We need a small digital dry bath for 1.5 ml tubes, for teaching labs and small biotech groups that share benches and can't spare room for a full-size heater. Plan on 3,000 a year. It has to hold at least a dozen standard flip-cap tubes (10.8 mm across, 40 mm long, cap tab reaching 11 mm from the tube's axis) at a set temperature up to 100 °C, and get from 25 to 95 °C within 20 minutes. Heat only, no cooling. It runs off the 24 V, 2 A adapter we already stock, with a 5.5 x 2.1 mm plug, centre positive.

On the bench it may take up 170 x 125 mm and stand 125 mm high, closed and without its plug. Keep it under 750 g without the adapter, because it gets carried between rooms. People work it with one hand, seated or standing, and want to see the tubes while they heat. They also lean on the tubes to press them home, so allow 100 N on any one. A tube or two will spill, and that mustn't reach the electrics. Whatever holds the tubes must come out for autoclaving at 121 °C for 20 minutes, and the user must be able to refit it. The rest gets wiped with alcohol. The outside of the case should stay below 60 °C, and if the control fails the heating has to stop by itself. It will be tested to IEC 61010-1.

We assemble and calibrate in house and have a small machine shop. Outside we can use the usual instrument-trade suppliers: sheet metal, casting, moulding, extrusion, printing, springs, rubber, gaskets and labels, board assembly, plating and anodising, and the catalogue houses.

# The design

**How many tubes 40 W can heat**

The adapter gives 48 W at most. I take 40 W for the heater and about 1 W for the electronics: 41 / 24 = 1.7 A, which leaves 15% in hand.

Fifteen wells, three rows of five, cover a dozen samples with room for controls. The aluminium block weighs about 205 g and the plate under it about 116 g. Warming both by 70 K takes 0.321 x 900 x 70 = 20 kJ, and the water in fifteen full tubes adds 7 kJ. That is 11 minutes at 40 W before losses.

Twenty-four wells would nearly fill the permitted plan. Block and plate would grow to about 500 g, which takes the bath past 750 g and the warm-up to nearly 18 minutes before losses. A brass block for fifteen tubes would weigh about 640 g by itself. Fifteen wells in 6061 it is.

**A block that leaves without its wires**

A heater bonded to the block would be the shortest heat path, but its wires and sensor would go into the autoclave too. So the heater stays behind, bonded under a 7.8 mm aluminium plate, and the bare block is screwed down onto the plate. Two M3 x 25 screws sit in counterbores and enter 4.5 mm into blind threads. A 2.5 mm key undoes them, and a small lifter screws into the block to pull it out.

The wells are 11.0 mm in bore with a cone below, and 31 mm deep to the drill's point. A tube stands about 10 mm proud.

**Keeping 100 °C off the case**

The heater's face may reach about 110 °C, and PC-ABS softens near 95 °C. The plate therefore can't be screwed to the case. It hangs from a collar of glass-filled PBT, which surrounds the block and is screwed under the deck at four bosses. Wave washers keep the plate's screws tight as the hot plastic creeps. Silicone foam, 5 mm thick, covers the heater's underside, and 22 slots in the floor admit air.

Collar and deck rim are 0.25 mm apart once draft is counted. That is little insulation: the air in it passes 0.026 / 0.00025 = 104 W/m²K, some ten times what still air takes off the deck. The rim will run nearly as hot as the collar, so the case temperature needs a wider gap as well as a test.

**Where a spill goes**

Plate, collar and a silicone seal between them form a cup with no through-hole inside it. With the block in place the gap holds about 236 x 0.49 x 32 mm = 3.7 ml, or two full tubes. Liquid stays there until somebody takes the block out and wipes.

A 3 mm rim round the collar keeps liquid on the deck from running in, and a sponge seal closes the slot from below. The lid's recess drains through the hinge notch and down the rear wall. The notch's floor lies 1.9 mm below the lid's bearings. These would open into the case round the stubs, so a PC-ABS cap, bedded in silicone adhesive, fills the slot of each from inside. Switch and jack sit in a panel set back 3 mm behind the rear wall, but the rocker's raised end stands about 3 mm out of that wall, where drips could reach it. A ledge above the panel therefore catches the drain's water. It stands 4 mm out, tilts 10° toward the wall like a gutter, and falls 3 mm from its middle to either end. The ends lie 31 mm from the middle; the drain reaches 29 mm, switch and plug 23 mm.

**Keys that don't push the bath away**

A vertical front panel would give the shortest case. But the bath weighs 6.3 N, and on rubber feet with friction of 0.5 it slides at about 3 N. A key takes about 3 N, and perhaps 5 N with all tolerances against it. On a 31° slope, 5 N pushes sideways with 2.6 N and presses the feet down with 4.3 N more, so the bath stays put. The slope also faces a seated or standing user.

The block goes at the rear, so nobody reaches over it to the keys. One polyester film with three embossed keys covers the panel, apart from the display's window. Separate key caps would leave gaps for alcohol.

**A lid for one hand**

A loose lid has to be put down somewhere, hot and wet. This one is hinged, in clear polycarbonate, and opens 115°. That carries its weight past the hinge, and the heels of its ears rest on the notch's sill.

A steel hinge pin would need bores across the mould's pull. Instead, stub axles moulded on the ears snap into bearings formed by the two mould halves. The lid's ceiling clears the tubes by 7 mm. Its front rim sweeps a radius of 71.7 mm, against 70.9 mm to the farthest cap tab.

**When the control fails**

A controller reads a thermistor in the plate and pulses the heater. A one-shot thermal fuse, rated 125 °C, is in series with the heater and clipped to the plate beside it. It needs no software, and it stays open until it is replaced. The inlet board carries a 3 A fuse and, across the supply behind it, a 5 A diode against a reversed adapter. The diode can carry all that our 2 A adapter gives; a stronger one blows the fuse.

**How the pieces are made**

- Housing, base, collar and lid are injection moulded; 3,000 a year justifies the tools. A folded steel case would need welded joints for the recess and rim, and would feel hotter. Housing and base are PC-ABS V0 with walls of about 2 mm. Each of their moulds needs a slide at the rear: the housing's for the underside of the ledge, the base's for the panel. The board's screw holes are drilled, since they stand square to the slope.
- The block is milled from bar and anodised. The plate is laser cut, faced, drilled, tapped and anodised.
- The clip is cut from spring strip and bent. The lifter is turned. The bearing caps are injection moulded in PC-ABS V0 like the housing, so the silicone adhesive has the same plastic to grip on both sides.
- The overlay is thermoformed and routed. Seals, insulation, display pad, window and labels are die cut.
- Both circuit boards are FR4.
- Bought: foil heater, thermistor, thermal fuse, 16-character display, key switches, rocker switch, jack, inlet fuse and diode, screws, washers, feet and hexagon key.

**Order of assembly**

1. Glue the caps into the housing's bearing slots. Solder display and keys to the control board, and screw it behind the slope.
2. Bond heater, thermistor and thermal fuse to the plate, then add clip and foam.
3. Lay the plate seal on, screw the plate to the collar, slip on the deck seal and screw the collar under the deck.
4. Fit switch and inlet board to the base, connect the wires and screw the base on through its hollow posts. Add the feet.
5. Stick on window, overlay and labels. Screw down the block.
6. Hold the lid upright, set one stub in its bearing and press the other down its ramp.
7. Calibrate at 40 and 80 °C.

**Check against the brief**

Two changes called for below aren't drawn yet and hold up release: the lid's stubs must let go before the bath tips, and the gap round the collar must be wider.

- Tubes: met, 15, with their cap tabs turned diagonally. A tab pointing straight at the next row would touch its tube (16 - 11 = 5 mm, against a radius of 5.4 mm).
- Size: met. The housing is 151 x 110 mm, and the shut lid's top is 110 mm above the bench; the rear ledge makes the length about 155 mm.
- Mass: met, 640 g.
- Adapter: met, 1.7 A.
- 95 °C within 20 minutes: to be tested; 11 minutes with full tubes, before losses.
- Holding 100 °C: not shown. The losses have to be worked out against 40 W, and the thermal fuse's permitted continuous temperature compared with the plate's.
- 100 N on a tube: to be tested. On a corner tube it puts 74 N on one collar screw, or 1.1 MPa on 7.3 mm of thread. The collar's flange sees about 37 MPa (74 N x 7 mm on a section 17.5 x 2.2 mm) while hot.
- One-handed use, tubes in view: met for lid and keys. The rear switch takes about 3 N, pushed level, which may slide the bath on rubber feet. The feet are therefore soft polyurethane: a friction of 0.7, to be tested, gives 0.7 x 6.3 = 4.4 N, and the stiffest rocker, still to be measured, must stay below that. If it doesn't, the switch needs a second hand. The block's screws need a key, and a second hand to steady the bath (400 N mm / 57 mm = 7 N); so does the plug, at about 9 N. Whether one hand must do these too is a question for the buyer.
- Spills: to be tested. Two tubes hold 2 x 1.5 = 3 ml, and the pocket's gap 3.7 ml. The ledge ends 31 - 29 = 2 mm beyond the drain on either side, and stands out about 1 mm farther than the rocker. To be tested are the seals, the rocker under the drain, and the lid's capped bearings.
- Autoclaving: met by the bare anodised block; 6061-T6 is aged at about 160 °C or more, well above 121 °C. The user refits it with two screws.
- Alcohol: to be tested, above all on the lid's ears.
- Case below 60 °C: not met at the deck's rim, which runs nearly as hot as the collar. The gap round the collar has to be widened, by a sum of the heat flow, before release; then to be tested.
- Heating stops by itself: the fuse does it; the overshoot is to be tested.
- IEC 61010-1: not met while a light push on the open lid can tip the bath; the rest is to be tested.

Two hazards remain. About 2 N on the open lid's edge tips the bath (6.3 N some 45 mm ahead of the rear feet, against 140 mm of height), hot tubes and all. The lid's stubs must snap out well below that force. The ears' stiffness and the slope on which the stubs ride out have to be worked out for it, and tested; the lid may then get knocked off. The collar is hot to touch with the lid open, as is the block's top, and no interlock stops the heating then. No guard can cover the wells, so a hot-surface warning, 40 x 9 mm, stands on the collar's front wall, where a hand reaches in. It shows through the shut lid too.

Weak spots I accept: the open lid needs 56 mm behind the case. A blown fuse, be it the thermal one or the inlet board's, means opening the case.

design.py (build123d, millimetres) builds the pieces and their assembly, and ends with product, the parts list, where each made piece names the folder of its shop programs. Its other words: bodies: what moves as one, the first standing still; joins: how the copies of a body hold; joints: a tree, each at 0 in the pose drawn; after: joints that move first; holds_by: the pair that keeps a setting, or hand, or load; loose: taken away before the rest moves; flexible: thin and springy; stops: copies that meet at the end of a range; loops: pins that close a linkage; springs: their two ends; cables: drawn only; order: each copy with the way it comes from, and how far; show: about six seconds of the product at work; comes_out: pulls right out; beside: lies by the product; yearly: how many are made in a year; spec: the ratings, loads, sizes and flows of such a product. Part 1 of 2:

FILE: design.py
"""Mini digital dry bath for fifteen 1.5 ml tubes: 24 V, 40 W, to 100 C. The keys face +x."""
from functools import cache
from math import atan, degrees, radians, sin, sqrt, tan

from build123d import *


# Housing
REAR, FRONT, WIDTH, RIM_Z, DECK_Z = -75, 76, 110, 4, 79.5
REAR_R, FRONT_R, BOW_R = 22, 17, 260
SLOPE, BROW_X, BROW_R = 31, 11.5, 24
BEVEL_W, BEVEL_H, BLEND = 4, 2.6, 1
WALL, DRAFT, FINE_DRAFT = 2.2, 1, 0.5
TAPER = tan(radians(FINE_DRAFT))
TRAY_REAR, TRAY_FRONT, TRAY_W, TRAY_Z, TRAY_RADII, TRAY_EDGE = -67.4, 3.5, 90, 76, (15, 7), 1.2
CURB_W, CURB_H, CURB_PLAY = 1.5, 3, 0.4
RIB_X, RIB_T, RIB_PLAY = -4.6, 1.4, 0.5
PORT_W, PORT_Z, PORT_R = 53, 23.5, 3
GUTTER_Z, GUTTER_W, GUTTER_L, GUTTER_T, GUTTER_RISE, GUTTER_TILT = 30, 62, 4, 1.6, 3, 10
BOSS_D, PILOT_D, CLEAR_D = 6, 2.4, 3.4

# Lid and hinge
LID_REAR, LID_FRONT, LID_W, LID_H, LID_RADII = -66.3, 3, 88, 34, (14, 6)
LID_WALL, LID_BEVEL, LID_PLAY, LID_OPEN = 1.8, 2.5, 0.2, 115
HINGE_X, HINGE_Z, NOTCH_W, NOTCH_DROP, NOTCH_FRONT = -70, 75, 58, 3.7, -64.5
EAR_R, EAR_T, HEEL_LAP, GUSSET_H, KNUCKLE_R = 3.2, 2.4, 0.8, 9.5, 3.1
EAR_SLIT, SWING_R, STRUT, RIM_EASE, RIM_EASE_H = 1, 5.1, 40, 0.6, 20
FLARE_Y, FLARE = 32, 15
STUB_D, STUB_L, STUB_BREAK, SOCKET_D = 3.4, 1.9, 0.1, 3.6
STUB_LEAD, STUB_LEAD_W = 0.6, 1.3
CAP_H, CAP_PLAY = 7.5, 0.35
SADDLE_L, RAMP_DEPTH, RAMP_FROM, RAMP_OVER = 0.8, 0.7, 2.2, 0.2
ROOF_L, CORE_RUN, SHUT_DRAFT = 2, 35, 3
EAR_Y = NOTCH_W / 2 - LID_PLAY
SILL_X = REAR + (HINGE_Z - NOTCH_DROP - RIM_Z) * tan(radians(DRAFT))
GATE_W, GATE_H = 3, 1.2

# Block. Wells: tube 1.5 hole
BLOCK_X, BLOCK_TOP = -31, 91
BLOCK_L, BLOCK_W, BLOCK_H, BLOCK_R, BLOCK_BREAK = 47, 71, 32, 1, 0.3
WELL_GRID, WELL_D, LEAD_IN = (16, 14, 3, 5), 11, 0.5
WELL_DEPTH, CONE_TOP, CONE_END, TIP_D = 31, 12, 27, 5  # the tube's cone bears before its tip
BLOCK_SCREWS, CBORE_D = [(-8, -21), (8, 21)], 6
LIFT_AT, LIFT_D = (-8, 7), 4
CBORE_DEPTH, LIFT_THREAD, LIFT_CORE, LIFT_DRILLED = 11.5, 9, 3.3, 11
BLOCK_SCREW_L, PITCH = 25, 0.5
SEAT_Z = BLOCK_TOP - BLOCK_H

# Collar
BLOCK_PLAY, COLLAR_WALL = 0.35, 2
COLLAR_L, COLLAR_W = (size + 2 * (BLOCK_PLAY + COLLAR_WALL) for size in (BLOCK_L, BLOCK_W))
COLLAR_R, POCKET_R = 1.5, 0.8
FLANGE_TABS, FLANGE_T, TIE_T = (35, 101, 5.5), 2.2, 1.2
COLLAR_GRID, CUP_BORE, CUP_WALL, CUP_DEPTH = (24, 90, 2, 2), 6.6, 1.8, 6.5

# Seals: silicone sponge between flange and deck, squeezed by a third; solid silicone between collar and plate, by a fifth
SEAL_W, DECK_SEAL_T, DECK_SEAL_GAP, PLATE_SEAL_T, PLATE_SEAL_GAP = 3.3, 3, 2, 2, 1.6
FLANGE_Z = TRAY_Z - WALL - DECK_SEAL_GAP

# Heating plate and what hangs under it
PLATE_L, PLATE_W, PLATE_R, PLATE_T, PLATE_THREAD = 70, 80, 4.5, 7.8, 3
PLATE_GRID, PLATE_CLEAR, WASHER_T, SPACER_PILOT = (61, 70, 2, 2), 3.5, 0.5, 2.5
PLATE_TAPPED, PLATE_DRILLED = 5.3, 6.1
SENSOR_Y, SENSOR_D, SENSOR_BORE, SENSOR_L, SENSOR_DEPTH = -10, 3, 3.1, 20, 21
HEATER_L, HEATER_W, HEATER_T = 44, 68, 0.5
CLIP_AT, CUTOUT_Y, CUTOUT_L, CUTOUT_W, CUTOUT_T = (29, -4), 10.5, 8, 11, 4
CLIP_T, CLIP_W, CLIP_R, CLIP_FOOT, CLIP_RISER, CLIP_TIP = 0.3, 8, 1.2, -4, 5.5, 16
FOAM_T, FOAM_FRONT, FOAM_PLAY = 5, 23.5, 4.5
UNDER_Z = SEAT_Z - PLATE_T

# Control panel: x runs down the slope from the overlay's top edge
OVERLAY_FROM, OVERLAY_L, OVERLAY_W, OVERLAY_BOW, OVERLAY_RADII = 10, 57, 83, 190, (0.5, 8)
OVERLAY_T, ADHESIVE_T, OVERLAY_PLAY = 0.254, 0.05, 0.25  # 10 mil film, the thinnest that the shop forms
RECESS = OVERLAY_T + ADHESIVE_T
WINDOW_X, WINDOW_L, WINDOW_W, WINDOW_R = 16, 10.5, 66, 0.8
PANE_LAP, PANE_T, PANE_PLAY, LEDGE = 1.5, 0.5, 0.7, 1.3
KEYS, KEY_D, KEY_RISE = {"down": (31, -26), "up": (31, -8), "set": (46, -8)}, 10, 0.3
# The film is free over one opening of two bays (x, y, length, width, radius), so that a key works at about 3 N
KEY_BAYS = [(32.5, -17, 16, 42, 5), (39.5, -8, 30, 22, 5)]
SWITCH_H, SWITCH_BODY, STEM_D, KEY_TRAVEL, KEY_GAP = 11, 3.6, 3.5, 0.25, 0.1
PCB_T, PCB_R = 1.6, 2
BOARD_TOP, BOARD, BOARD_HEAD = 0.5, (53, 76), (14, 86)
BOARD_HOLES = [(8, -39), (8, 39), (50, -23), (50, 23)]  # all under the overlay
BOARD_BOSS, BOARD_PILOT, BOARD_DRILLED, BOARD_HOLE = 4.4, 1.7, 6.5, 2.7
BOARD_DEPTH = SWITCH_H + KEY_GAP + OVERLAY_T - KEY_RISE
DISPLAY, HEADER_X, HEADER_H, HEADER_PINS, PIN_PITCH = (20, 72, 5), 8, 3, 16, 2.54
PAD_X, PAD = 20, (10, 66, 1)
# Connectors as x, y and pitch: each lead has a series of its own (VH, XH, PH) and fits no other header
POWER_AT, HEAT_AT, SENSE_AT = (34, 30, 3.96), (34, 16, 2.5), (44, -33, 2)

# Base and rear panel. The rocker's cut-out is the usual 19.2 x 12.9
FOOT_D, FOOT_H, BASE_T, BASE_PLAY, LIP_H, LIP_T = 10, 3, 2, 0.3, 11, 1.8
FLOOR_Z = FOOT_H + BASE_T
BACK_X, BACK_W, BACK_Z = -72, 60, 27
POSTS = [(x, side * y, top) for x, y, top in ((-55, 46, 48), (59, 42, 32)) for side in (-1, 1)]
POST_BORE, POST_WALL = 6.6, 1.5
FEET = [(x, side * y) for x, y in ((-65.5, 39), (49, 45)) for side in (-1, 1)]  # the rear pair far back, against the open lid
VENT_X, VENT_L, VENT_W, VENT_GRID = 2, 30, 4.5, (7.5, 36, 11, 2)
ROCKER_Y, ROCKER_Z, BEZEL, CASE, ROCKER_THROW = 11, 15.5, (21, 15, 2), (19, 12.7, 11), 24
TAB, TAB_PITCH = (0.8, 4.8, 6), 7
JACK_Y, JACK_Z, JACK_L, JACK_W, JACK_H, JACK_AXIS = -18, 17, 14.4, 9, 11, 6.5
BARREL_D, BARREL_BORE, BARREL_L, BARREL_IN = 5.5, 2.1, 10, 9  # DC plug 5.5 x 2.1
PLUG_L, LEAD_D = 29.5, 5
INLET_X, INLET_L, INLET_W, INLET_HOLE, INLET_HOLES = -49, 36, 30, 3.2, [(-14, -11), (-14, 11)]
INLET_Z = JACK_Z + JACK_AXIS
JACK_PIN_X, JACK_LUGS = BACK_X + 13.7 - INLET_X, [(0, 0, 90), (-6, 0, 90), (-3, 4.7, 0)]
SWITCHED_AT, OUTLET_AT = (-1, 9.5, 4.6), (11.5, -8, 4.6)
FUSE_AT, FUSE, DIODE_AT, DIODE = (8, 10), (6.1, 2.7, 0.2, 2.7), (8, 3.5), (7, 6, 0.2, 2.3)
LABEL, LABEL_Z, POLARITY, POLARITY_Z, LABEL_T = (24, 48, 2), 47, (4.5, 12, 0.5), 8.5, 0.1
WARNING, WARNING_DROP = (9, 40, 1), 6  # on the collar's front wall, its middle this far below the top

# Toggle inside the rocker switch: a sprung plunger sits in the contact blade's cradle and throws it over centre
PIVOT_D, PIVOT_L, TOGGLE_PLAY, ROCKER_FLOOR, CHAMBER = 2, 11.8, 0.1, 4.1, (10, 6, 7.8)
GUIDE_D, GUIDE_L, GUIDE_TOP, PLUNGER_D, PLUNGER_L = 5, 5.5, 2, 3, 3.5
SPRING_WIRE, SPRING_FREE, SPRING_RATE = 0.4, 6.5, 2.5
FULCRUM_DEPTH, FULCRUM_LIP, CONTACT_H = 9.5, (0.5, 0.35), 0.7
BLADE_SWING, BLADE_EDGE, BLADE_T, BLADE_ARM, CRADLE_DEPTH = 40, 60, 3, (4.2, 0.8), 0.7
NOSE_REACH, CRADLE_REACH = (FULCRUM_DEPTH * sin(radians(swing / 2)) / sin(radians((BLADE_SWING + ROCKER_THROW) / 2)) for swing in (BLADE_SWING, ROCKER_THROW))
SPRING_L = GUIDE_TOP + NOSE_REACH - PLUNGER_L

# Block lifter and hexagon key
LIFTER_AT, HEX_AT, HEX_AF, HEX_LONG, HEX_SHORT = (-20, 66, 0), (-40, 76), 2.5, 57, 19
KNOB_D, KNOB_L, SHANK_D, SHANK_L, LIFT_TIP, RELIEF_D, RELIEF_L, KNOB_BREAK = 10, 12, 6, 24, 7, 3, 1.6, 0.5

ON, UNDER = ((Align.CENTER, Align.CENTER, z) for z in (Align.MIN, Align.MAX))
PANEL = Plane(Pos(BROW_X, 0, DECK_Z) * Rot(0, SLOPE, 0) * Pos(OVERLAY_FROM, 0))
BACK = Plane((BACK_X, 0, 0), x_dir=(0, -1, 0), z_dir=(-1, 0, 0))


def grid(sizes, x=0):
    return [(x + place.position.X, place.position.Y) for place in GridLocations(*sizes).local_locations]


PLATE_HOLES = grid(PLATE_GRID)


def outline(rear, front, width, radii, bow=None, inset=0):
    """Plan with one corner radius at the rear and another at the front, which may be bowed."""
    rear, front, half = rear + inset, front - inset, width / 2 - inset
    side = front - (bow - inset - sqrt((bow - inset) ** 2 - half**2) if bow else 0)
    with BuildSketch(mode=Mode.PRIVATE) as plan:
        with BuildLine():
            Polyline((side, half), (rear, half), (rear, -half), (side, -half))
            if bow:
                ThreePointArc((side, -half), (front, 0), (side, half))
            else:
                Line((side, -half), (side, half))
        make_face()
        corners = plan.vertices().sort_by(Axis.X)
        fillet(corners[:2], radii[0] - inset)
        fillet(plan.vertices().sort_by(Axis.X)[-2:], radii[1] - inset)
    return plan.sketch


def creases(solid):
    """The edges above a solid's underside at which two faces meet at an angle."""
    floor, faces = solid.bounding_box().min.Z, [(face, face.edges()) for face in solid.faces()]
    normals = {edge: [face.normal_at(edge @ 0.5) for face, edges in faces if edge in edges] for edge in solid.edges() if (edge @ 0.5).Z > floor + 1}
    return [edge for edge, (one, other) in normals.items() if one.get_angle(other) > 10]


FOOTPRINT = (REAR, FRONT, WIDTH, (REAR_R, FRONT_R), BOW_R)
TRAY = (TRAY_REAR, TRAY_FRONT, TRAY_W, TRAY_RADII)
LID = (LID_REAR, LID_FRONT, LID_W, LID_RADII)
OVERLAY = (0, OVERLAY_L, OVERLAY_W, OVERLAY_RADII, OVERLAY_BOW)


@cache
def wedge(inset):
    """The housing's solid form with the lid's tray and the hinge notch, inset from its skin."""
    with BuildPart(mode=Mode.PRIVATE) as body:
        with BuildSketch(Plane.XY.offset(RIM_Z)):
            add(outline(*FOOTPRINT, inset=inset))
        extrude(amount=DECK_Z - RIM_Z - inset, taper=DRAFT)
        split(bisect_by=PANEL.offset(-inset), keep=Keep.BOTTOM)
        fillet(body.edges().group_by(Axis.Z)[-1].sort_by(Axis.X)[-1], BROW_R - inset)
        top = [face for face in body.faces() if face.normal_at().Z > 0.5]
        sides = [edge for face in body.faces() if abs(face.normal_at().Z) < 0.5 for edge in face.edges()]
        shrink = 1 - inset / 6
        rim = [edge for face in top for edge in face.edges() if edge in sides]
        chamfer(rim, BEVEL_W * shrink, BEVEL_H * shrink)
        fillet(creases(body.part), BLEND)
        with BuildSketch(Plane.XY.offset(TRAY_Z - inset)):
            add(outline(*TRAY, inset=-inset))
        extrude(amount=2 * (DECK_Z - TRAY_Z), taper=-DRAFT, mode=Mode.SUBTRACT)
        if not inset:
            deck = body.faces().filter_by(Plane.XY).sort_by(Axis.Z)[-1]
            fillet(deck.inner_wires()[0].edges(), TRAY_EDGE)
        with BuildSketch(Plane.XY.offset(HINGE_Z - NOTCH_DROP - inset)):
            with Locations((NOTCH_FRONT + inset, 0)):
                Rectangle(20, NOTCH_W + 2 * inset, align=(Align.MAX, Align.CENTER))
        extrude(amount=12, taper=-FINE_DRAFT, mode=Mode.SUBTRACT)
        if not inset:
            fillet(body.edges().sort_by_distance((SILL_X, 0, HINGE_Z - NOTCH_DROP))[0], TRAY_EDGE)
    return body.part


def port():
    """The notch in the rear wall, in front of switch and jack."""
    with BuildPart(mode=Mode.PRIVATE) as notch:
        with BuildSketch(Plane.YZ.offset(REAR)) as shape:
            with Locations((0, RIM_Z)):
                Trapezoid(PORT_W, PORT_Z - RIM_Z, 90 - DRAFT, align=(Align.CENTER, Align.MIN))
            fillet(shape.vertices().group_by(Axis.Y)[-1], PORT_R)
        extrude(amount=2 * WALL, both=True)
    return notch.part


def bearings(way):
    """Each stub axle lies in a saddle under a lead-in ramp (1), and behind that under a roof (-1).
    Both are drafted and run out toward their mould halves."""
    shut, lean = NOTCH_W / 2 + SADDLE_L, tan(radians(SHUT_DRAFT))
    low, high = ((shut + z * lean, z) for z in (-NOTCH_DROP - 2 * WALL, RAMP_FROM))
    if way > 0:
        run = DECK_Z - HINGE_Z + RAMP_OVER
        section = [low, high, (shut + RAMP_DEPTH, run), (EAR_Y, run), (EAR_Y, low[1])]
    else:
        run = -CORE_RUN
        section = [low, high, (shut + ROOF_L, RAMP_FROM), (shut + ROOF_L - run * TAPER, run), (low[0] + run * TAPER, run)]
    with BuildPart(mode=Mode.PRIVATE) as slots:
        with BuildSketch(Plane.YZ.offset(HINGE_X).shift_origin((HINGE_X, 0, HINGE_Z))):
            Polygon(*section, align=None)
        extrude(amount=SOCKET_D, both=True)
        with BuildSketch(Plane.XZ.shift_origin((HINGE_X, 0, HINGE_Z))):
            with BuildLine():
                wide = SOCKET_D / 2 + abs(run) * TAPER
                sides = Polyline((SOCKET_D / 2, 0), (wide, run), (-wide, run), (-SOCKET_D / 2, 0))
                ThreePointArc(sides @ 0, (0, -way * SOCKET_D / 2), sides @ 1)
            make_face()
        extrude(amount=NOTCH_W, both=True, mode=Mode.INTERSECT)
        mirror(about=Plane.XZ)
    return slots.part


def moulded_housing():
    with BuildPart() as room:
        add(wedge(WALL))
        # Bosses for the collar and the base
        bosses = [(x, y, FLANGE_Z - CUP_DEPTH) for x, y in grid(COLLAR_GRID, BLOCK_X)] + POSTS
        for x, y, z in bosses:
            ceiling = min(TRAY_Z, DECK_Z - (x + PILOT_D - BROW_X) * tan(radians(SLOPE))) - WALL
            with Locations((x, y, z)):
                Cone(BOSS_D / 2, BOSS_D / 2 + 30 * TAPER, 30, align=ON, mode=Mode.SUBTRACT)
                Cone(PILOT_D / 2, PILOT_D / 2 - (ceiling - z) * TAPER, ceiling - z, align=ON)
        # Bosses for the control board: upright on their uphill side
        run = BOARD_DEPTH * tan(radians(SLOPE + DRAFT))
        for x, y in BOARD_HOLES:
            for depth, shift, grow in ((BOARD_DEPTH, 0, 0), (0, run, 2 * BOARD_DEPTH * TAPER * 1.5)):
                with BuildSketch(PANEL.offset(-depth)):
                    with Locations((x - shift / 2, y)):
                        RectangleRounded(BOARD_BOSS + shift, BOARD_BOSS + grow, 1)
            loft(ruled=True, mode=Mode.SUBTRACT)
    with BuildPart() as housing:
        add(wedge(0))
        add(room.part, mode=Mode.SUBTRACT)
        add(port(), mode=Mode.SUBTRACT)
        # Ledge that leads the drain's water past the port at both ends; it falls toward the wall, like a gutter
        on_wall = Pos(REAR + (GUTTER_Z - RIM_Z) * tan(radians(DRAFT)), 0, GUTTER_Z)
        with BuildSketch(Plane(on_wall * Rot(0, GUTTER_TILT - 90, 0)).offset(-WALL / 2)):
            Polygon((GUTTER_RISE, 0), (0, GUTTER_W / 2), (-GUTTER_T, GUTTER_W / 2), (GUTTER_RISE - GUTTER_T, 0),
                    (-GUTTER_T, -GUTTER_W / 2), (0, -GUTTER_W / 2), align=None)
        extrude(amount=GUTTER_L + WALL / 2)
        # Curb round the collar against spills, with two ribs that steady the shut lid
        opening = (COLLAR_L + 2 * CURB_PLAY, COLLAR_W + 2 * CURB_PLAY)
        with BuildSketch(Plane.XY.offset(TRAY_Z)):
            with Locations((BLOCK_X, 0)):
                RectangleRounded(opening[0] + 2 * CURB_W, opening[1] + 2 * CURB_W, 2 * CURB_W)
        extrude(amount=CURB_H, taper=DRAFT)
        fillet(housing.edges(Select.LAST).group_by(Axis.Z)[-1], CURB_W / 3)
        with BuildSketch(Plane.XY.offset(TRAY_Z)):
            with Locations((RIB_X - RIB_T / 2, 0)):
                Rectangle(RIB_T, LID_W - 2 * (LID_WALL + RIB_PLAY))
        extrude(amount=CURB_H - CURB_W / 2, taper=3 * DRAFT)
        with BuildSketch(Plane.XY.offset(TRAY_Z - WALL)):
            with Locations((BLOCK_X, 0)):
                RectangleRounded(*opening, CURB_W)
        extrude(amount=WALL + CURB_H, taper=FINE_DRAFT, mode=Mode.SUBTRACT)
        add([bearings(1), bearings(-1)], mode=Mode.SUBTRACT)
        # Recesses for the overlay and, on a ledge, its pane; openings under window and keys
        with BuildSketch(PANEL.offset(-RECESS)):
            add(outline(*OVERLAY, inset=-OVERLAY_PLAY))
        with BuildSketch(PANEL.offset(-RECESS - PANE_T)):
            with Locations((WINDOW_X, 0)):
                RectangleRounded(*(size + 2 * (PANE_LAP + PANE_PLAY) for size in (WINDOW_L, WINDOW_W)), 1)
        extrude(amount=WALL, dir=(0, 0, 1), mode=Mode.SUBTRACT)
        with BuildSketch(PANEL.offset(-RECESS)):
            with Locations((WINDOW_X, 0)):
                RectangleRounded(*(size + 2 * (PANE_LAP - LEDGE) for size in (WINDOW_L, WINDOW_W)), 1)
            for x, y, *size in KEY_BAYS:
                with Locations((x, y)):
                    RectangleRounded(*size)
        extrude(amount=1.5 * WALL, dir=(0, 0, -1), mode=Mode.SUBTRACT)
    return housing.part


def make_housing():
    """The board's pilot holes are drilled, since no slide leans with the slope"""
    with BuildPart() as housing:
        add(moulded_housing())
        with Locations(PANEL.offset(-BOARD_DEPTH)), Locations(*BOARD_HOLES):
            add(drilled(BOARD_PILOT, BOARD_DRILLED), rotation=(180, 0, 0), mode=Mode.SUBTRACT)
    return housing.part


def make_bearing_cap():
    """Fills the slot under a lid bearing's roof from inside the case, all but the stub's room; the hinge's axis lies at x = z = 0"""
    with BuildPart() as cap:
        add(bearings(-1))
        with Locations((HINGE_X, 0, HINGE_Z)):
            Box(20, NOTCH_W, 3 * CORE_RUN, align=(Align.CENTER, Align.MAX, Align.CENTER), mode=Mode.SUBTRACT)
        with Locations((HINGE_X, 0, HINGE_Z - CAP_H)):
            Box(20, 2 * NOTCH_W, CORE_RUN, align=UNDER, mode=Mode.SUBTRACT)
        with Locations((HINGE_X, 0, HINGE_Z - SOCKET_D / 2)):
            Box(20, 2 * (EAR_Y + STUB_L + CAP_PLAY), 3 * SOCKET_D, align=ON, mode=Mode.SUBTRACT)
    return Pos(-HINGE_X, 0, -HINGE_Z) * cap.part


def lid_form(inset):
    with BuildPart(mode=Mode.PRIVATE) as form:
        with BuildSketch():
            add(outline(*LID, inset=inset))
        extrude(amount=LID_H - inset, taper=DRAFT)
        chamfer(form.edges().group_by(Axis.Z)[-1], LID_BEVEL - inset / 2)
        fillet(creases(form.part), BLEND)
    return form.part


def swing_room():
    """Room about the hinge's axis for the housing's shoulders; it flares where they curve forward"""
    flared = SWING_R + (LID_W / 2 - FLARE_Y) * tan(radians(FLARE))
    with BuildPart(mode=Mode.PRIVATE) as room:
        with BuildSketch():
            Polygon((0, EAR_Y), (SWING_R, EAR_Y), (SWING_R, FLARE_Y), (flared, LID_W / 2), (0, LID_W / 2), align=None)
        revolve(axis=Axis.Y)
        mirror(about=Plane.XZ)
    return Pos(HINGE_X, 0, HINGE_Z - TRAY_Z) * room.part


def make_lid():
    """The rim lies at z = 0."""
    hinge = Plane((HINGE_X, 0, HINGE_Z - TRAY_Z), x_dir=(1, 0, 0), z_dir=(0, -1, 0))
    wall, rim = LID_REAR - HINGE_X, TRAY_Z - HINGE_Z
    heel = Vector(SILL_X + TRAY_EDGE - HINGE_X, -NOTCH_DROP - TRAY_EDGE).rotate(Axis.Z, -LID_OPEN) + (TRAY_EDGE, HEEL_LAP)
    with BuildPart() as lid:
        add(lid_form(0))
        # Beside the ears the rim is relieved to swing round the housing's shoulders
        add(swing_room(), mode=Mode.SUBTRACT)
        # Ears, braced up to the rim: the heel at the foot of each gusset lies on the notch's round sill when the lid is open
        with BuildSketch(hinge.offset(EAR_Y - EAR_T), hinge.offset(-EAR_Y)):
            Circle(EAR_R)
            Polygon((heel.X, rim), Vector(EAR_R, 0).rotate(Axis.Z, -STRUT), (wall + 0.8 * LID_WALL, rim), (wall + LID_WALL / 2, rim + GUSSET_H + 1), heel, align=None)
        extrude(amount=EAR_T)
        with BuildSketch(hinge.offset(EAR_Y), hinge.offset(-EAR_Y - STUB_L)):
            Circle(STUB_D / 2)
        extrude(amount=STUB_L)
        chamfer([edge for edge in lid.edges(Select.LAST).filter_by(GeomType.CIRCLE) if abs(edge.center().Y) > NOTCH_W / 2], STUB_BREAK)
        # Each stub is bevelled on the side that leads into its ramp while the lid stands upright
        with BuildSketch(Plane(hinge.origin)):
            with Locations((-STUB_D / 2, EAR_Y + STUB_L)):
                Polygon((0, 0), (0, -STUB_LEAD), (STUB_LEAD_W, 0), align=None)
            mirror(about=Plane.XZ)
        extrude(amount=STUB_D / 2, both=True, mode=Mode.SUBTRACT)
        # Knuckle: a quarter-round skirt with the gate's stub in its middle. A slit at each end lets the ears spring into the notch
        for radius, length, mode in ((KNUCKLE_R, wall + LID_WALL / 2, Mode.ADD), (KNUCKLE_R - LID_WALL, wall + 2 * LID_WALL, Mode.SUBTRACT)):
            with BuildSketch(hinge):
                Circle(radius)
                Rectangle(length, radius, align=Align.MIN)
                split(bisect_by=Plane.XZ, keep=Keep.BOTTOM)
            extrude(amount=EAR_Y - EAR_T - EAR_SLIT, both=True, mode=mode)
        with Locations(hinge.origin - (EAR_R, 0, 0)):
            Box(LID_WALL / 2, GATE_W, GATE_H, align=(Align.MIN, Align.CENTER, Align.MIN))
        add(lid_form(LID_WALL), mode=Mode.SUBTRACT)
        # The front rim is eased inside, to sweep past the cap hinges of the front row of tubes
        with BuildSketch(Plane.XZ.shift_origin((LID_FRONT - LID_WALL, 0, 0))):
            Polygon((-RIM_EASE, 0), (RIM_EASE, 0), (-RIM_EASE, RIM_EASE_H), align=None)
        extrude(amount=BLOCK_W / 2, both=True, mode=Mode.SUBTRACT)
    return lid.part


def around(length, width, z, more=0):
    """Length and width at height z of a wall of the collar that has these sizes at its top, with more on each side."""
    return [size + 2 * ((BLOCK_TOP - z) * TAPER + more) for size in (length, width)]


def make_collar():
    """The heating plate's face lies at z = 0."""
    top, under = FLANGE_Z - SEAT_Z, FLANGE_Z - SEAT_Z - FLANGE_T
    with BuildPart() as collar:
        with BuildSketch(Plane.XY.offset(under)) as waist:
            RectangleRounded(*around(COLLAR_L, COLLAR_W, SEAT_Z + under), COLLAR_R)
        extrude(amount=BLOCK_H - under, taper=FINE_DRAFT)
        fillet(collar.edges().group_by(Axis.Z)[-1], 0.5)
        # The wall's foot presses the plate's seal as far as four spacers allow, which ribs tie to it
        with BuildSketch(Plane((0, 0, under), x_dir=(1, 0, 0), z_dir=(0, 0, -1))):
            add(waist.sketch_local)
            with GridLocations(0, PLATE_GRID[1], 1, 2):
                Rectangle(PLATE_GRID[0], TIE_T)
        extrude(amount=under - PLATE_SEAL_GAP, taper=FINE_DRAFT)
        with Locations(*PLATE_HOLES):
            Cone(BOSS_D / 2, BOSS_D / 2 + under * TAPER, under, align=ON)
        # Flange for the deck's seal, with four cups that take the housing's bosses
        with BuildSketch(Plane.XY.offset(under)):
            RectangleRounded(*around(COLLAR_L, COLLAR_W, FLANGE_Z, SEAL_W), COLLAR_R + SEAL_W)
            RectangleRounded(*FLANGE_TABS)
            with GridLocations(0, PLATE_GRID[1], 1, 2):
                SlotCenterToCenter(PLATE_GRID[0], CUP_BORE)
        extrude(amount=FLANGE_T)
        flange_top = collar.faces().filter_by(Plane.XY).sort_by(Axis.Z)[-2]
        fillet(flange_top.inner_wires()[0].edges(), 0.5)
        with Locations((0, 0, top)), Locations(*grid(COLLAR_GRID)):
            for radius, depth, mode in ((CUP_BORE / 2 + CUP_WALL, CUP_DEPTH + FLANGE_T, Mode.ADD), (CUP_BORE / 2, CUP_DEPTH, Mode.SUBTRACT)):
                Cone(radius, radius + depth * TAPER, depth, align=UNDER, mode=mode)
            Hole(CLEAR_D / 2)
        with Locations(*PLATE_HOLES):
            Cone(SPACER_PILOT / 2, SPACER_PILOT / 2 - top * TAPER, top, align=ON, mode=Mode.SUBTRACT)
        with BuildSketch():
            RectangleRounded(*around(BLOCK_L, BLOCK_W, SEAT_Z, BLOCK_PLAY), POCKET_R)
        extrude(amount=BLOCK_H, taper=FINE_DRAFT, mode=Mode.SUBTRACT)
    return collar.part


def make_deck_seal():
    """Closes the gap between collar and curb from below; drawn as cut"""
    with BuildPart() as seal:
        with BuildSketch():
            for more, mode in ((SEAL_W, Mode.ADD), (0, Mode.SUBTRACT)):
                RectangleRounded(*around(COLLAR_L, COLLAR_W, FLANGE_Z, more), COLLAR_R + more, mode=mode)
        extrude(amount=DECK_SEAL_T)
    return seal.part


def make_plate_seal():
    """Makes the block's pocket a tight cup; its corners are notched round the spacers, which locate it; drawn as cut"""
    with BuildPart() as seal:
        with BuildSketch() as shape:
            Rectangle(PLATE_L, PLATE_GRID[1] - CUP_BORE)
            Rectangle(PLATE_GRID[0] - CUP_BORE, PLATE_W)
            fillet(shape.vertices(), 1)
            RectangleRounded(*around(BLOCK_L, BLOCK_W, SEAT_Z, BLOCK_PLAY), POCKET_R, mode=Mode.SUBTRACT)
        extrude(amount=PLATE_SEAL_T)
    return seal.part


def point_of(diameter):
    """Length of a 118 degree drill's point."""
    return diameter / 2 / tan(radians(59))


def drilled(diameter, depth):
    """A blind hole down from z = 0, with the drill's point."""
    with BuildPart(mode=Mode.PRIVATE) as hole:
        with BuildSketch(Plane.XZ):
            Polygon((0, 0), (0, -depth - point_of(diameter)), (diameter / 2, -depth), (diameter / 2, 0), align=None)
        revolve(axis=Axis.Z)
    return hole.part


def make_block():
    """The top face lies at z = 0."""
    with BuildPart() as well:
        with BuildSketch(Plane.XZ):
            Polygon((0, 0), (0, -WELL_DEPTH), (TIP_D / 2, point_of(TIP_D) - WELL_DEPTH), (TIP_D / 2, -CONE_END),
                    (WELL_D / 2, -CONE_TOP), (WELL_D / 2, -LEAD_IN), (WELL_D / 2 + LEAD_IN * tan(radians(30)), 0), align=None)
        revolve(axis=Axis.Z)
    with BuildPart() as block:
        with BuildSketch():
            RectangleRounded(BLOCK_L, BLOCK_W, BLOCK_R)
        extrude(amount=-BLOCK_H)
        chamfer(block.edges().group_by(Axis.Z)[0], LEAD_IN)
        with GridLocations(*WELL_GRID):
            add(well.part, mode=Mode.SUBTRACT)
        with Locations(*BLOCK_SCREWS):
            CounterBoreHole(CLEAR_D / 2, CBORE_D / 2, CBORE_DEPTH)
        with Locations(LIFT_AT):
            Hole(LIFT_D / 2, LIFT_THREAD)
            add(drilled(LIFT_CORE, LIFT_DRILLED), mode=Mode.SUBTRACT)
    return block.part


def make_heating_plate():
    """The face under the block lies at z = 0"""
    with BuildPart() as plate:
        with BuildSketch():
            RectangleRounded(PLATE_L, PLATE_W, PLATE_R)
        extrude(amount=-PLATE_T)
        with Locations(*PLATE_HOLES):
            Hole(PLATE_CLEAR / 2)
        with Locations(CLIP_AT):
            Hole(PLATE_THREAD / 2)
        # The block's threads are blind, so that the heater lies on whole metal
        with Locations(*BLOCK_SCREWS):
            Hole(PLATE_THREAD / 2, PLATE_TAPPED)
            add(drilled(PLATE_THREAD - PITCH, PLATE_DRILLED), mode=Mode.SUBTRACT)
        with Locations(Plane.YZ.offset(PLATE_L / 2)), Locations((SENSOR_Y, -PLATE_T / 2)):
            add(drilled(SENSOR_BORE, SENSOR_DEPTH), mode=Mode.SUBTRACT)
    return plate.part


def make_clip():
    """Presses the cut-out against the plate; its foot lies under z = 0, the screw at the origin"""
    with BuildPart() as clip:
        with BuildSketch(Plane.XZ) as side:
            Polygon((CLIP_FOOT, 0), (CLIP_FOOT, -CLIP_T), (CLIP_RISER, -CLIP_T), (CLIP_RISER, -CUTOUT_T - CLIP_T), (CLIP_TIP, -CUTOUT_T - CLIP_T),
                    (CLIP_TIP, -CUTOUT_T), (CLIP_RISER + CLIP_T, -CUTOUT_T), (CLIP_RISER + CLIP_T, 0), align=None)
            for corners, radius in (([(CLIP_RISER, -CLIP_T), (CLIP_RISER + CLIP_T, -CUTOUT_T)], CLIP_R),
                                    ([(CLIP_RISER + CLIP_T, 0), (CLIP_RISER, -CUTOUT_T - CLIP_T)], CLIP_R + CLIP_T)):
                fillet([side.vertices().sort_by_distance(corner)[0] for corner in corners], radius)
        extrude(amount=CLIP_W / 2, both=True)
        Hole(CLEAR_D / 2)
    return clip.part


def make_insulation():
    """Silicone foam under the whole heater and most of the plate, clear of the screws and the cut-out"""
    with BuildPart() as foam:
        with BuildSketch() as shape:
            with Locations((FOAM_FRONT, 0)):
                Rectangle(FOAM_FRONT + PLATE_L / 2, PLATE_GRID[1] - 2 * FOAM_PLAY, align=(Align.MAX, Align.CENTER))
                Rectangle(FOAM_FRONT + PLATE_GRID[0] / 2 - FOAM_PLAY, PLATE_W, align=(Align.MAX, Align.CENTER))
            fillet(shape.vertices(), 2)
        extrude(amount=FOAM_T)
    return foam.part


def rear_panel():
    lean = (BACK_Z - FLOOR_Z) * TAPER
    with BuildPart(mode=Mode.PRIVATE) as panel:
        with BuildSketch(Plane.XZ):
            Polygon((BACK_X, FLOOR_Z), (BACK_X + BASE_T, FLOOR_Z), (BACK_X + BASE_T - lean, BACK_Z), (BACK_X, BACK_Z), align=None)
        extrude(amount=BACK_W / 2, both=True)
    return panel.part


def make_base():
    with BuildPart() as base:
        with BuildSketch(Plane.XY.offset(FOOT_H)):
            add(outline(*FOOTPRINT, inset=WALL + BASE_PLAY))
        extrude(amount=BASE_T + LIP_H, taper=DRAFT)
        with BuildSketch(Plane.XY.offset(FLOOR_Z)):
            add(outline(*FOOTPRINT, inset=WALL + BASE_PLAY + LIP_T))
        extrude(amount=LIP_H, taper=-DRAFT, mode=Mode.SUBTRACT)
        fillet(base.edges().filter_by_position(Axis.Z, FLOOR_Z - 0.1, FLOOR_Z + 0.1), BLEND / 2)
        with Locations((BACK_X, 0, FLOOR_Z)):
            Box(4 * BASE_T, BACK_W, LIP_H, align=ON, mode=Mode.SUBTRACT)
        # Rear panel, and two gussets behind it
        add(rear_panel())
        for y in (ROCKER_Y - BEZEL[0] / 2 - 2.5, ROCKER_Y + BEZEL[0] / 2 + 2.5):
            with BuildSketch(Plane.XY.offset(FLOOR_Z)):
                with Locations((BACK_X + BASE_T / 2, y)):
                    Rectangle(4, LIP_T, align=(Align.MIN, Align.CENTER))
            extrude(amount=ROCKER_Z, taper=FINE_DRAFT)
        with BuildSketch(BACK):
            with Locations((-ROCKER_Y, ROCKER_Z)):
                Rectangle(CASE[0] + 0.2, CASE[1] + 0.2)
            with Locations((-JACK_Y, INLET_Z - JACK_H / 2)):
                Rectangle(JACK_W + 0.4, JACK_H + 0.4)
        extrude(amount=-BASE_T, mode=Mode.SUBTRACT)
        # Hollow posts that reach up to the housing's bosses
        for x, y, top in POSTS:
            for radius, z, mode in ((POST_BORE / 2 + POST_WALL, top, Mode.ADD), (POST_BORE / 2, top - BASE_T, Mode.SUBTRACT)):
                with Locations((x, y, FOOT_H)):
                    Cone(radius + (z - FOOT_H) * TAPER, radius, z - FOOT_H, align=ON, mode=mode)
            with Locations((x, y, top)):
                Hole(CLEAR_D / 2, BASE_T)
        # Bosses for the inlet board, and vents
        with Locations((INLET_X, JACK_Y, FLOOR_Z)), Locations(*INLET_HOLES):
            height = INLET_Z - FLOOR_Z
            Cone(BOSS_D / 2 + height * TAPER, BOSS_D / 2, height, align=ON)
            Cone(PILOT_D / 2 - height * TAPER, PILOT_D / 2, height, align=ON, mode=Mode.SUBTRACT)
        with BuildSketch(Plane.XY.offset(FOOT_H)):
            with Locations(*grid(VENT_GRID, VENT_X)):
                SlotOverall(VENT_L, VENT_W, rotation=90)
        extrude(amount=BASE_T, mode=Mode.SUBTRACT)
    return base.part


def make_overlay():
    """Polyester film with three embossed keys."""
    with BuildPart() as overlay:
        with BuildSketch():
            add(outline(*OVERLAY))
            with Locations((WINDOW_X, 0)):
                RectangleRounded(WINDOW_L, WINDOW_W, WINDOW_R, mode=Mode.SUBTRACT)
        extrude(amount=OVERLAY_T)
        for z, mode in ((OVERLAY_T, Mode.ADD), (0, Mode.SUBTRACT)):
            with Locations((0, 0, z)), Locations(*KEYS.values()):
                Cone(KEY_D / 2, KEY_D / 2 - KEY_RISE, KEY_RISE, align=ON, mode=mode)
    return overlay.part


def slab(length, width, radius, thickness, holes=(), hole_d=0):
    with BuildPart() as sheet:
        with BuildSketch():
            RectangleRounded(length, width, radius)
            for hole in holes:
                with Locations(hole):
                    Circle(hole_d / 2, mode=Mode.SUBTRACT)
        extrude(amount=thickness)
    return sheet.part


def make_window():
    return slab(WINDOW_L + 2 * PANE_LAP, WINDOW_W + 2 * PANE_LAP, 1, PANE_T)


def make_display_pad():
    """Double-sided foam tape that holds the display level on the board"""
    return slab(*PAD, HEADER_H)


def make_rating_label():
    return slab(*LABEL, LABEL_T)


def make_polarity_label():
    return slab(*POLARITY, LABEL_T)


def make_warning_label():
    return slab(*WARNING, LABEL_T)


def make_control_board():
    with BuildPart() as board:
        with BuildSketch() as shape:
            with Locations((BOARD_TOP, 0)):
                for size in (BOARD, BOARD_HEAD):
                    Rectangle(*size, align=(Align.MIN, Align.CENTER))
            fillet(shape.vertices(), PCB_R)
            with Locations(*BOARD_HOLES):
                Circle(BOARD_HOLE / 2, mode=Mode.SUBTRACT)
        extrude(amount=PCB_T)
    return board.part


def make_inlet_board():
    with BuildPart() as board:
        add(slab(INLET_L, INLET_W, PCB_R, PCB_T, INLET_HOLES, INLET_HOLE))
        with BuildSketch():
            for x, y, turn in JACK_LUGS:
                with Locations((JACK_PIN_X + x, y)):
                    SlotOverall(3, 1, rotation=turn)
        extrude(amount=PCB_T, mode=Mode.SUBTRACT)
    return board.part


def make_lifter():
    """Screws into the block to lift it out; its shoulder lies at z = 0"""
    with BuildPart() as lifter:
        Cylinder(SHANK_D / 2, SHANK_L, align=ON)
        with Locations((0, 0, SHANK_L)):
            Cylinder(KNOB_D / 2, KNOB_L, align=ON)
        Cylinder(RELIEF_D / 2, RELIEF_L, align=UNDER)
        with Locations((0, 0, -RELIEF_L)):
            Cylinder(LIFT_D / 2, LIFT_TIP - RELIEF_L, align=UNDER)
        rims = lifter.edges().filter_by(GeomType.CIRCLE)
        chamfer([rim for rim in rims if rim.radius > SHANK_D / 2 + 1] + [rims.sort_by(Axis.Z)[0]], KNOB_BREAK)
    return lifter.part


# Bought parts


def make_screw(d, length, head_d, head_h, socket=False):
    with BuildPart() as screw:
        Cylinder(head_d / 2, head_h, align=ON)
        fillet(screw.edges().sort_by(Axis.Z)[-1], 0.3 if socket else head_h / 2)
        Cylinder(d / 2, length, align=UNDER)
        with BuildSketch(Plane.XY.offset(head_h)):
            if socket:
                RegularPolygon(HEX_AF / 2, 6, major_radius=False)
            else:
                Rectangle(d, 0.7)
                Rectangle(0.7, d)
        extrude(amount=-head_h / 2, mode=Mode.SUBTRACT)
    return screw.part


def make_hex_key():
    """For the block's screws; lies on one of its flats"""
    with BuildPart() as key:
        with BuildLine():
            FilletPolyline((HEX_LONG, 0), (0, 0), (0, HEX_SHORT), radius=1.5 * HEX_AF)
        with BuildSketch(Plane.YZ.offset(HEX_LONG)):
            RegularPolygon(HEX_AF / 2, 6, major_radius=False)
        sweep()
    return key.part


def make_wave_washer():
    """Keeps the heating plate's screws tight as the hot collar creeps."""
    with BuildPart() as washer:
        Cylinder(3.5, WASHER_T, align=ON)
        Hole(1.6)
    return washer.part


def make_foot():
    with BuildPart() as foot:
        Cone(0.42 * FOOT_D, FOOT_D / 2, FOOT_H, align=UNDER)
    return foot.part


def make_heater():
    return slab(HEATER_L, HEATER_W, 2, HEATER_T)


def make_cutout():
    return slab(CUTOUT_L, CUTOUT_W, 1, CUTOUT_T)


def make_thermistor():
    with BuildPart() as probe:
        Cylinder(SENSOR_D / 2, SENSOR_L, align=UNDER)
    return probe.part


def make_display():
    """Stands on its pin header, with the glass sunk in a bezel."""
    with BuildPart() as display:
        with Locations((HEADER_X, 0)):
            Box(PIN_PITCH, HEADER_PINS * PIN_PITCH, HEADER_H, align=ON)
        with Locations((WINDOW_X, 0, HEADER_H)):
            Box(*DISPLAY, align=ON)
        with Locations((WINDOW_X, 0, HEADER_H + DISPLAY[2])):
            Box(WINDOW_L + 1, WINDOW_W - 2, 0.6, align=UNDER, mode=Mode.SUBTRACT)
    return display.part


def make_key_switch():
    with BuildPart() as switch:
        Box(6, 6, SWITCH_BODY, align=ON)
        with Locations((0, 0, 1)):
            Cylinder(STEM_D / 2 + 0.05, SWITCH_BODY, align=ON, mode=Mode.SUBTRACT)
    return switch.part


def make_key_stem():
    with BuildPart() as stem:
        with Locations((0, 0, SWITCH_H)):
            Cylinder(STEM_D / 2, SWITCH_H - 1 - KEY_TRAVEL, align=UNDER)
    return stem.part


def make_power_switch():
    """The panel's face lies at z = 0; barbs at both ends catch behind the panel."""
    with BuildPart() as switch:
        Box(*BEZEL, align=ON)
        chamfer(switch.edges().group_by(Axis.Z)[-1], 0.6)
        Box(*CASE, align=UNDER)
        with BuildSketch(Plane.XZ):
            with Locations((0, -BASE_T)):
                Polygon((-CASE[0] / 2 - 0.6, 0), (-CASE[0] / 2, -4), (CASE[0] / 2, -4), (CASE[0] / 2 + 0.6, 0), align=None)
        extrude(amount=2, both=True)
        with Locations((0, 0, -CASE[2])), GridLocations(TAB_PITCH, 0, 2, 1):
            Box(*TAB, align=UNDER)
        with Locations((0, 0, BEZEL[2])):
            Box(16.4, 10.4, BEZEL[2] + ROCKER_FLOOR, align=UNDER, mode=Mode.SUBTRACT)
        # Bearings for the rocker, room for its plunger, and a slot for the blade, whose notch is its fulcrum and its rest when off
        Cylinder((PIVOT_D + TOGGLE_PLAY) / 2, PIVOT_L + TOGGLE_PLAY, rotation=(90, 0, 0), mode=Mode.SUBTRACT)
        Box(*CHAMBER, align=UNDER, mode=Mode.SUBTRACT)
        with BuildSketch(Plane.XZ.shift_origin((0, 0, -FULCRUM_DEPTH))):
            top, end = FULCRUM_DEPTH - CHAMBER[2], CHAMBER[0] / 2
            Polygon((0, 0), FULCRUM_LIP, (end, FULCRUM_LIP[1]), (end, top), (-top * tan(radians((BLADE_SWING + BLADE_EDGE) / 2)), top), align=None)
            # One tab ends in the notch, the other in the fixed contact; both are drawn as one with the case
            with Locations((TAB_PITCH / 2, 0)):
                Rectangle(TAB[0], 2 * CONTACT_H, mode=Mode.SUBTRACT)
        extrude(amount=BLADE_T / 2 + TOGGLE_PLAY, both=True, mode=Mode.SUBTRACT)
    return switch.part


def make_rocker():
    """Turns about y; drawn in the middle of its throw."""
    with BuildPart() as rocker:
        with BuildSketch(Plane.XZ):
            Circle(8)
            with Locations((0, -2.5)):
                Rectangle(16, 7, align=(Align.CENTER, Align.MIN), mode=Mode.INTERSECT)
            with Locations((0, 23.3)):
                Circle(20, mode=Mode.SUBTRACT)
        extrude(amount=5, both=True)
        # Pivots, and the guide for spring and plunger
        Cylinder(PIVOT_D / 2, PIVOT_L, rotation=(90, 0, 0))
        Cylinder(GUIDE_D / 2, GUIDE_L, align=UNDER)
        with Locations((0, 0, GUIDE_TOP)):
            Cylinder((PLUNGER_D + TOGGLE_PLAY) / 2, GUIDE_TOP + GUIDE_L, align=UNDER, mode=Mode.SUBTRACT)
    return rocker.part


def make_rocker_spring():
    """Drawn at its fitted length"""
    with BuildPart() as spring:
        Cylinder(PLUNGER_D / 2, SPRING_L, align=ON)
        Hole(PLUNGER_D / 2 - SPRING_WIRE)
    return spring.part


def make_rocker_plunger():
    """The centre of its round nose lies at the origin"""
    with BuildPart() as plunger:
        Cylinder(PLUNGER_D / 2, PLUNGER_L, align=ON)
        Sphere(PLUNGER_D / 2)
    return plunger.part


def make_contact_blade():
    """Tips about y on its knife edge at the origin; drawn with its arm on the fixed contact"""
    with BuildPart() as blade:
        with BuildSketch(Plane.XZ):
            with Locations((0, CONTACT_H)):
                Rectangle(*BLADE_ARM, align=Align.MIN)
            with Locations(Rot(0, 0, -BLADE_SWING / 2)):
                top = CRADLE_REACH - PLUNGER_D / 2 + CRADLE_DEPTH
                half = top * tan(radians(BLADE_EDGE / 2))
                Polygon((0, 0), (half, top), (-half, top), align=None)
        extrude(amount=BLADE_T / 2, both=True)
        with Locations(Rot(0, BLADE_SWING / 2, 0) * Pos(0, 0, CRADLE_REACH + TOGGLE_PLAY / 2)):
            Sphere((PLUNGER_D + TOGGLE_PLAY) / 2, mode=Mode.SUBTRACT)
    return blade.part


def make_jack():
    """The mouth lies at z = 0, the side that is soldered toward +y."""
    with BuildPart() as jack:
        with Locations((0, JACK_AXIS - JACK_H / 2)):
            Box(JACK_W, JACK_H, JACK_L, align=UNDER)
        Cylinder(BARREL_D / 2 + 0.4, BARREL_IN, align=UNDER, mode=Mode.SUBTRACT)
        with Locations((0, 0, -1)):
            Cylinder(BARREL_BORE / 2 - 0.05, BARREL_IN, align=UNDER)
    return jack.part


def make_inlet_fuse():
    return slab(*FUSE)


def make_inlet_diode():
    return slab(*DIODE)


def make_plug():
    """Barrel, grip and ribbed strain relief; the jack's mouth lies at z = 0."""
    with BuildPart() as plug:
        with BuildSketch(Plane.XZ):
            shoulder = BARREL_L - BARREL_IN
            Polygon((BARREL_BORE / 2, -BARREL_IN), (BARREL_D / 2, -BARREL_IN), (BARREL_D / 2, shoulder), (5.3, shoulder), (5.3, 16.5),
                    (4.4, 20.5), (3.9, PLUG_L), (0, PLUG_L), (0, 0), (BARREL_BORE / 2, 0), align=None)
            with Locations((4.2, 24.5)), GridLocations(0, 2.6, 1, 3):
                Rectangle(1.6, 0.9, mode=Mode.SUBTRACT)
        revolve(axis=Axis.Z)
    return plug.part

AT_BLOCK = Pos(BLOCK_X, 0, SEAT_Z)
AT_UNDER = Pos(BLOCK_X, 0, UNDER_Z)
AT_BOARD = PANEL.location * Pos(0, 0, -BOARD_DEPTH)
AT_INLET = Pos(INLET_X, JACK_Y, INLET_Z)
AT_SWITCH = BACK.location * Pos(-ROCKER_Y, ROCKER_Z)
AT_ROCKER = AT_SWITCH * Rot(0, -ROCKER_THROW / 2, 0)
AT_NOSE = AT_ROCKER * Pos(0, 0, -NOSE_REACH)
AT_JACK = BACK.location * Pos(-JACK_Y, JACK_Z)
FLIP = Rot(180, 0, 0)
LIFTER_TILT = degrees(atan((KNOB_D - SHANK_D) / 2 / (SHANK_L + KNOB_BREAK)))

if __name__ == "__main__":
    tapping, board_screw = make_screw(2.9, 9.5, 5.5, 2.4), make_screw(2.2, 6.5, 4.2, 1.8)
    plate_screw, block_screw = make_screw(2.9, 16, 5.5, 2.4), make_screw(3, BLOCK_SCREW_L, 5.5, 3, socket=True)
    foot, key_switch, key_stem = make_foot(), make_key_switch(), make_key_stem()
    assembly = Compound(children=[
        make_housing(),  # Housing-1
        make_base(),  # Base-1
        Pos(0, 0, TRAY_Z) * make_lid(),  # Lid-1
        *[Pos(HINGE_X, 0, HINGE_Z) * Rot(0, 0, turn) * make_bearing_cap() for turn in (0, 180)],  # Bearing cap
        AT_BLOCK * make_collar(),  # Collar-1
        Pos(BLOCK_X, 0, FLANGE_Z) * make_deck_seal(),  # Deck seal-1
        AT_BLOCK * make_plate_seal(),  # Plate seal-1
        Pos(BLOCK_X, 0, BLOCK_TOP) * make_block(),  # Block-1
        AT_BLOCK * make_heating_plate(),  # Heating plate-1
        AT_UNDER * Pos(0, 0, -HEATER_T) * make_heater(),  # Heater-1
        AT_UNDER * Pos(0, 0, -HEATER_T - FOAM_T) * make_insulation(),  # Insulation-1
        AT_UNDER * Pos(CLIP_AT[0], CUTOUT_Y, -CUTOUT_T) * make_cutout(),  # Thermal cut-out-1
        AT_UNDER * Pos(*CLIP_AT) * Rot(0, 0, 90) * make_clip(),  # Clip-1
        AT_BLOCK * Pos(PLATE_L / 2, SENSOR_Y, -PLATE_T / 2) * Rot(0, 90, 0) * make_thermistor(),  # Thermistor-1
        AT_BOARD * Pos(0, 0, -PCB_T) * make_control_board(),  # Control board-1
        AT_BOARD * Pos(PAD_X, 0) * make_display_pad(),  # Display pad-1
        AT_BOARD * make_display(),  # Display-1
        *[AT_BOARD * Pos(*at) * key_switch for at in KEYS.values()],  # Key switch
        *[AT_BOARD * Pos(*at) * key_stem for at in KEYS.values()],  # Key stem
        PANEL.location * Pos(0, 0, -OVERLAY_T) * make_overlay(),  # Overlay-1
        PANEL.location * Pos(WINDOW_X, 0, -RECESS - PANE_T) * make_window(),  # Window-1
        AT_SWITCH * make_power_switch(),  # Power switch-1
        AT_ROCKER * make_rocker(),  # Rocker-1
        AT_NOSE * Pos(0, 0, PLUNGER_L) * make_rocker_spring(),  # Rocker spring-1
        AT_NOSE * make_rocker_plunger(),  # Rocker plunger-1
        AT_SWITCH * Pos(0, 0, -FULCRUM_DEPTH) * make_contact_blade(),  # Contact blade-1
        AT_INLET * make_inlet_board(),  # Inlet board-1
        AT_JACK * make_jack(),  # DC jack-1
        AT_INLET * Pos(*FUSE_AT, PCB_T) * make_inlet_fuse(),  # Inlet fuse-1
        AT_INLET * Pos(*DIODE_AT, PCB_T) * make_inlet_diode(),  # Inlet diode-1
        AT_JACK * make_plug(),  # Plug-1
        Pos(REAR, 0, RIM_Z) * Rot(0, DRAFT - 90, 0) * Pos(LABEL_Z - RIM_Z, 0) * make_rating_label(),  # Rating label-1
        Pos(BACK_X, JACK_Y, POLARITY_Z) * Rot(0, -90, 0) * make_polarity_label(),  # Polarity label-1
        Pos(BLOCK_X + COLLAR_L / 2, 0, BLOCK_TOP) * Rot(0, 90 - FINE_DRAFT, 0) * Pos(WARNING_DROP, 0) * make_warning_label(),  # Warning label-1
        *[Pos(x, y, FOOT_H) * foot for x, y in FEET],  # Foot
        *[Pos(x, y, top - BASE_T) * FLIP * tapping for x, y, top in POSTS],  # Base screw
        *[Pos(*at, FLANGE_Z - CUP_DEPTH - FLANGE_T) * FLIP * tapping for at in grid(COLLAR_GRID, BLOCK_X)],  # Collar screw
        *[AT_BOARD * Pos(*at, -PCB_T) * FLIP * board_screw for at in BOARD_HOLES],  # Board screw
        *[AT_INLET * Pos(*at, PCB_T) * tapping for at in INLET_HOLES],  # Inlet screw
        *[AT_UNDER * Pos(*at, -WASHER_T) * make_wave_washer() for at in PLATE_HOLES],  # Wave washer
        *[AT_UNDER * Pos(*at, -WASHER_T) * FLIP * plate_screw for at in PLATE_HOLES],  # Plate screw
        AT_UNDER * Pos(*CLIP_AT, -CLIP_T) * FLIP * make_screw(3, 5, 5.6, 2.4),  # Clip screw-1
        *[AT_BLOCK * Pos(*at, BLOCK_H - CBORE_DEPTH) * block_screw for at in BLOCK_SCREWS],  # Block screw
        Pos(*LIFTER_AT) * Rot(0, 90 - LIFTER_TILT, 0) * Pos(-SHANK_D / 2, 0) * make_lifter(),  # Lifter-1
        Pos(*HEX_AT, HEX_AF / 2) * make_hex_key(),  # Hex key-1
    ])


def spot(place, x, y, z):
    return list((place * Pos(x, y, z)).position)


def pin(place, at, z, number):
    """Pin 1 or 2 of a two-pole connector on a board."""
    return spot(place, at[0], at[1] + (number - 1.5) * at[2], z)


def wire(colour, *points, d=1.5):
    return {"d": d, "finish": f"{colour} rubber", "through": [["frame", list(at), way] for at, way in points]}


def copies(name, count):
    return [f"{name}-{n + 1}" for n in range(count)]


def put(names, way, travel):
    return {"put": [names] if isinstance(names, str) else names, "from": way, "travel": travel}


UP, DOWN, AHEAD, BEHIND = [0, 0, 1], [0, 0, -1], [1, 0, 0], [-1, 0, 0]
OUT, IN = list(PANEL.z_dir), list(-PANEL.z_dir)
ROCKER_SWITCH = f"snap-in rocker switch 21 x 15, on-off, 6 A, 3 N; its compression spring: free length {SPRING_FREE}, {SPRING_RATE} N/mm"
BLOCK_AWAY = 110  # clear of the lid's swing
UNSCREWED = 360 * (BLOCK_SCREW_L - (BLOCK_H - CBORE_DEPTH)) / PITCH
heater_pads = [spot(AT_UNDER, HEATER_L / 2, y, -HEATER_T / 2) for y in (22, 28)]
cutout_leads = [spot(AT_UNDER, CLIP_AT[0] + x, CUTOUT_Y + CUTOUT_W / 2, -CUTOUT_T / 2) for x in (2, -1)]
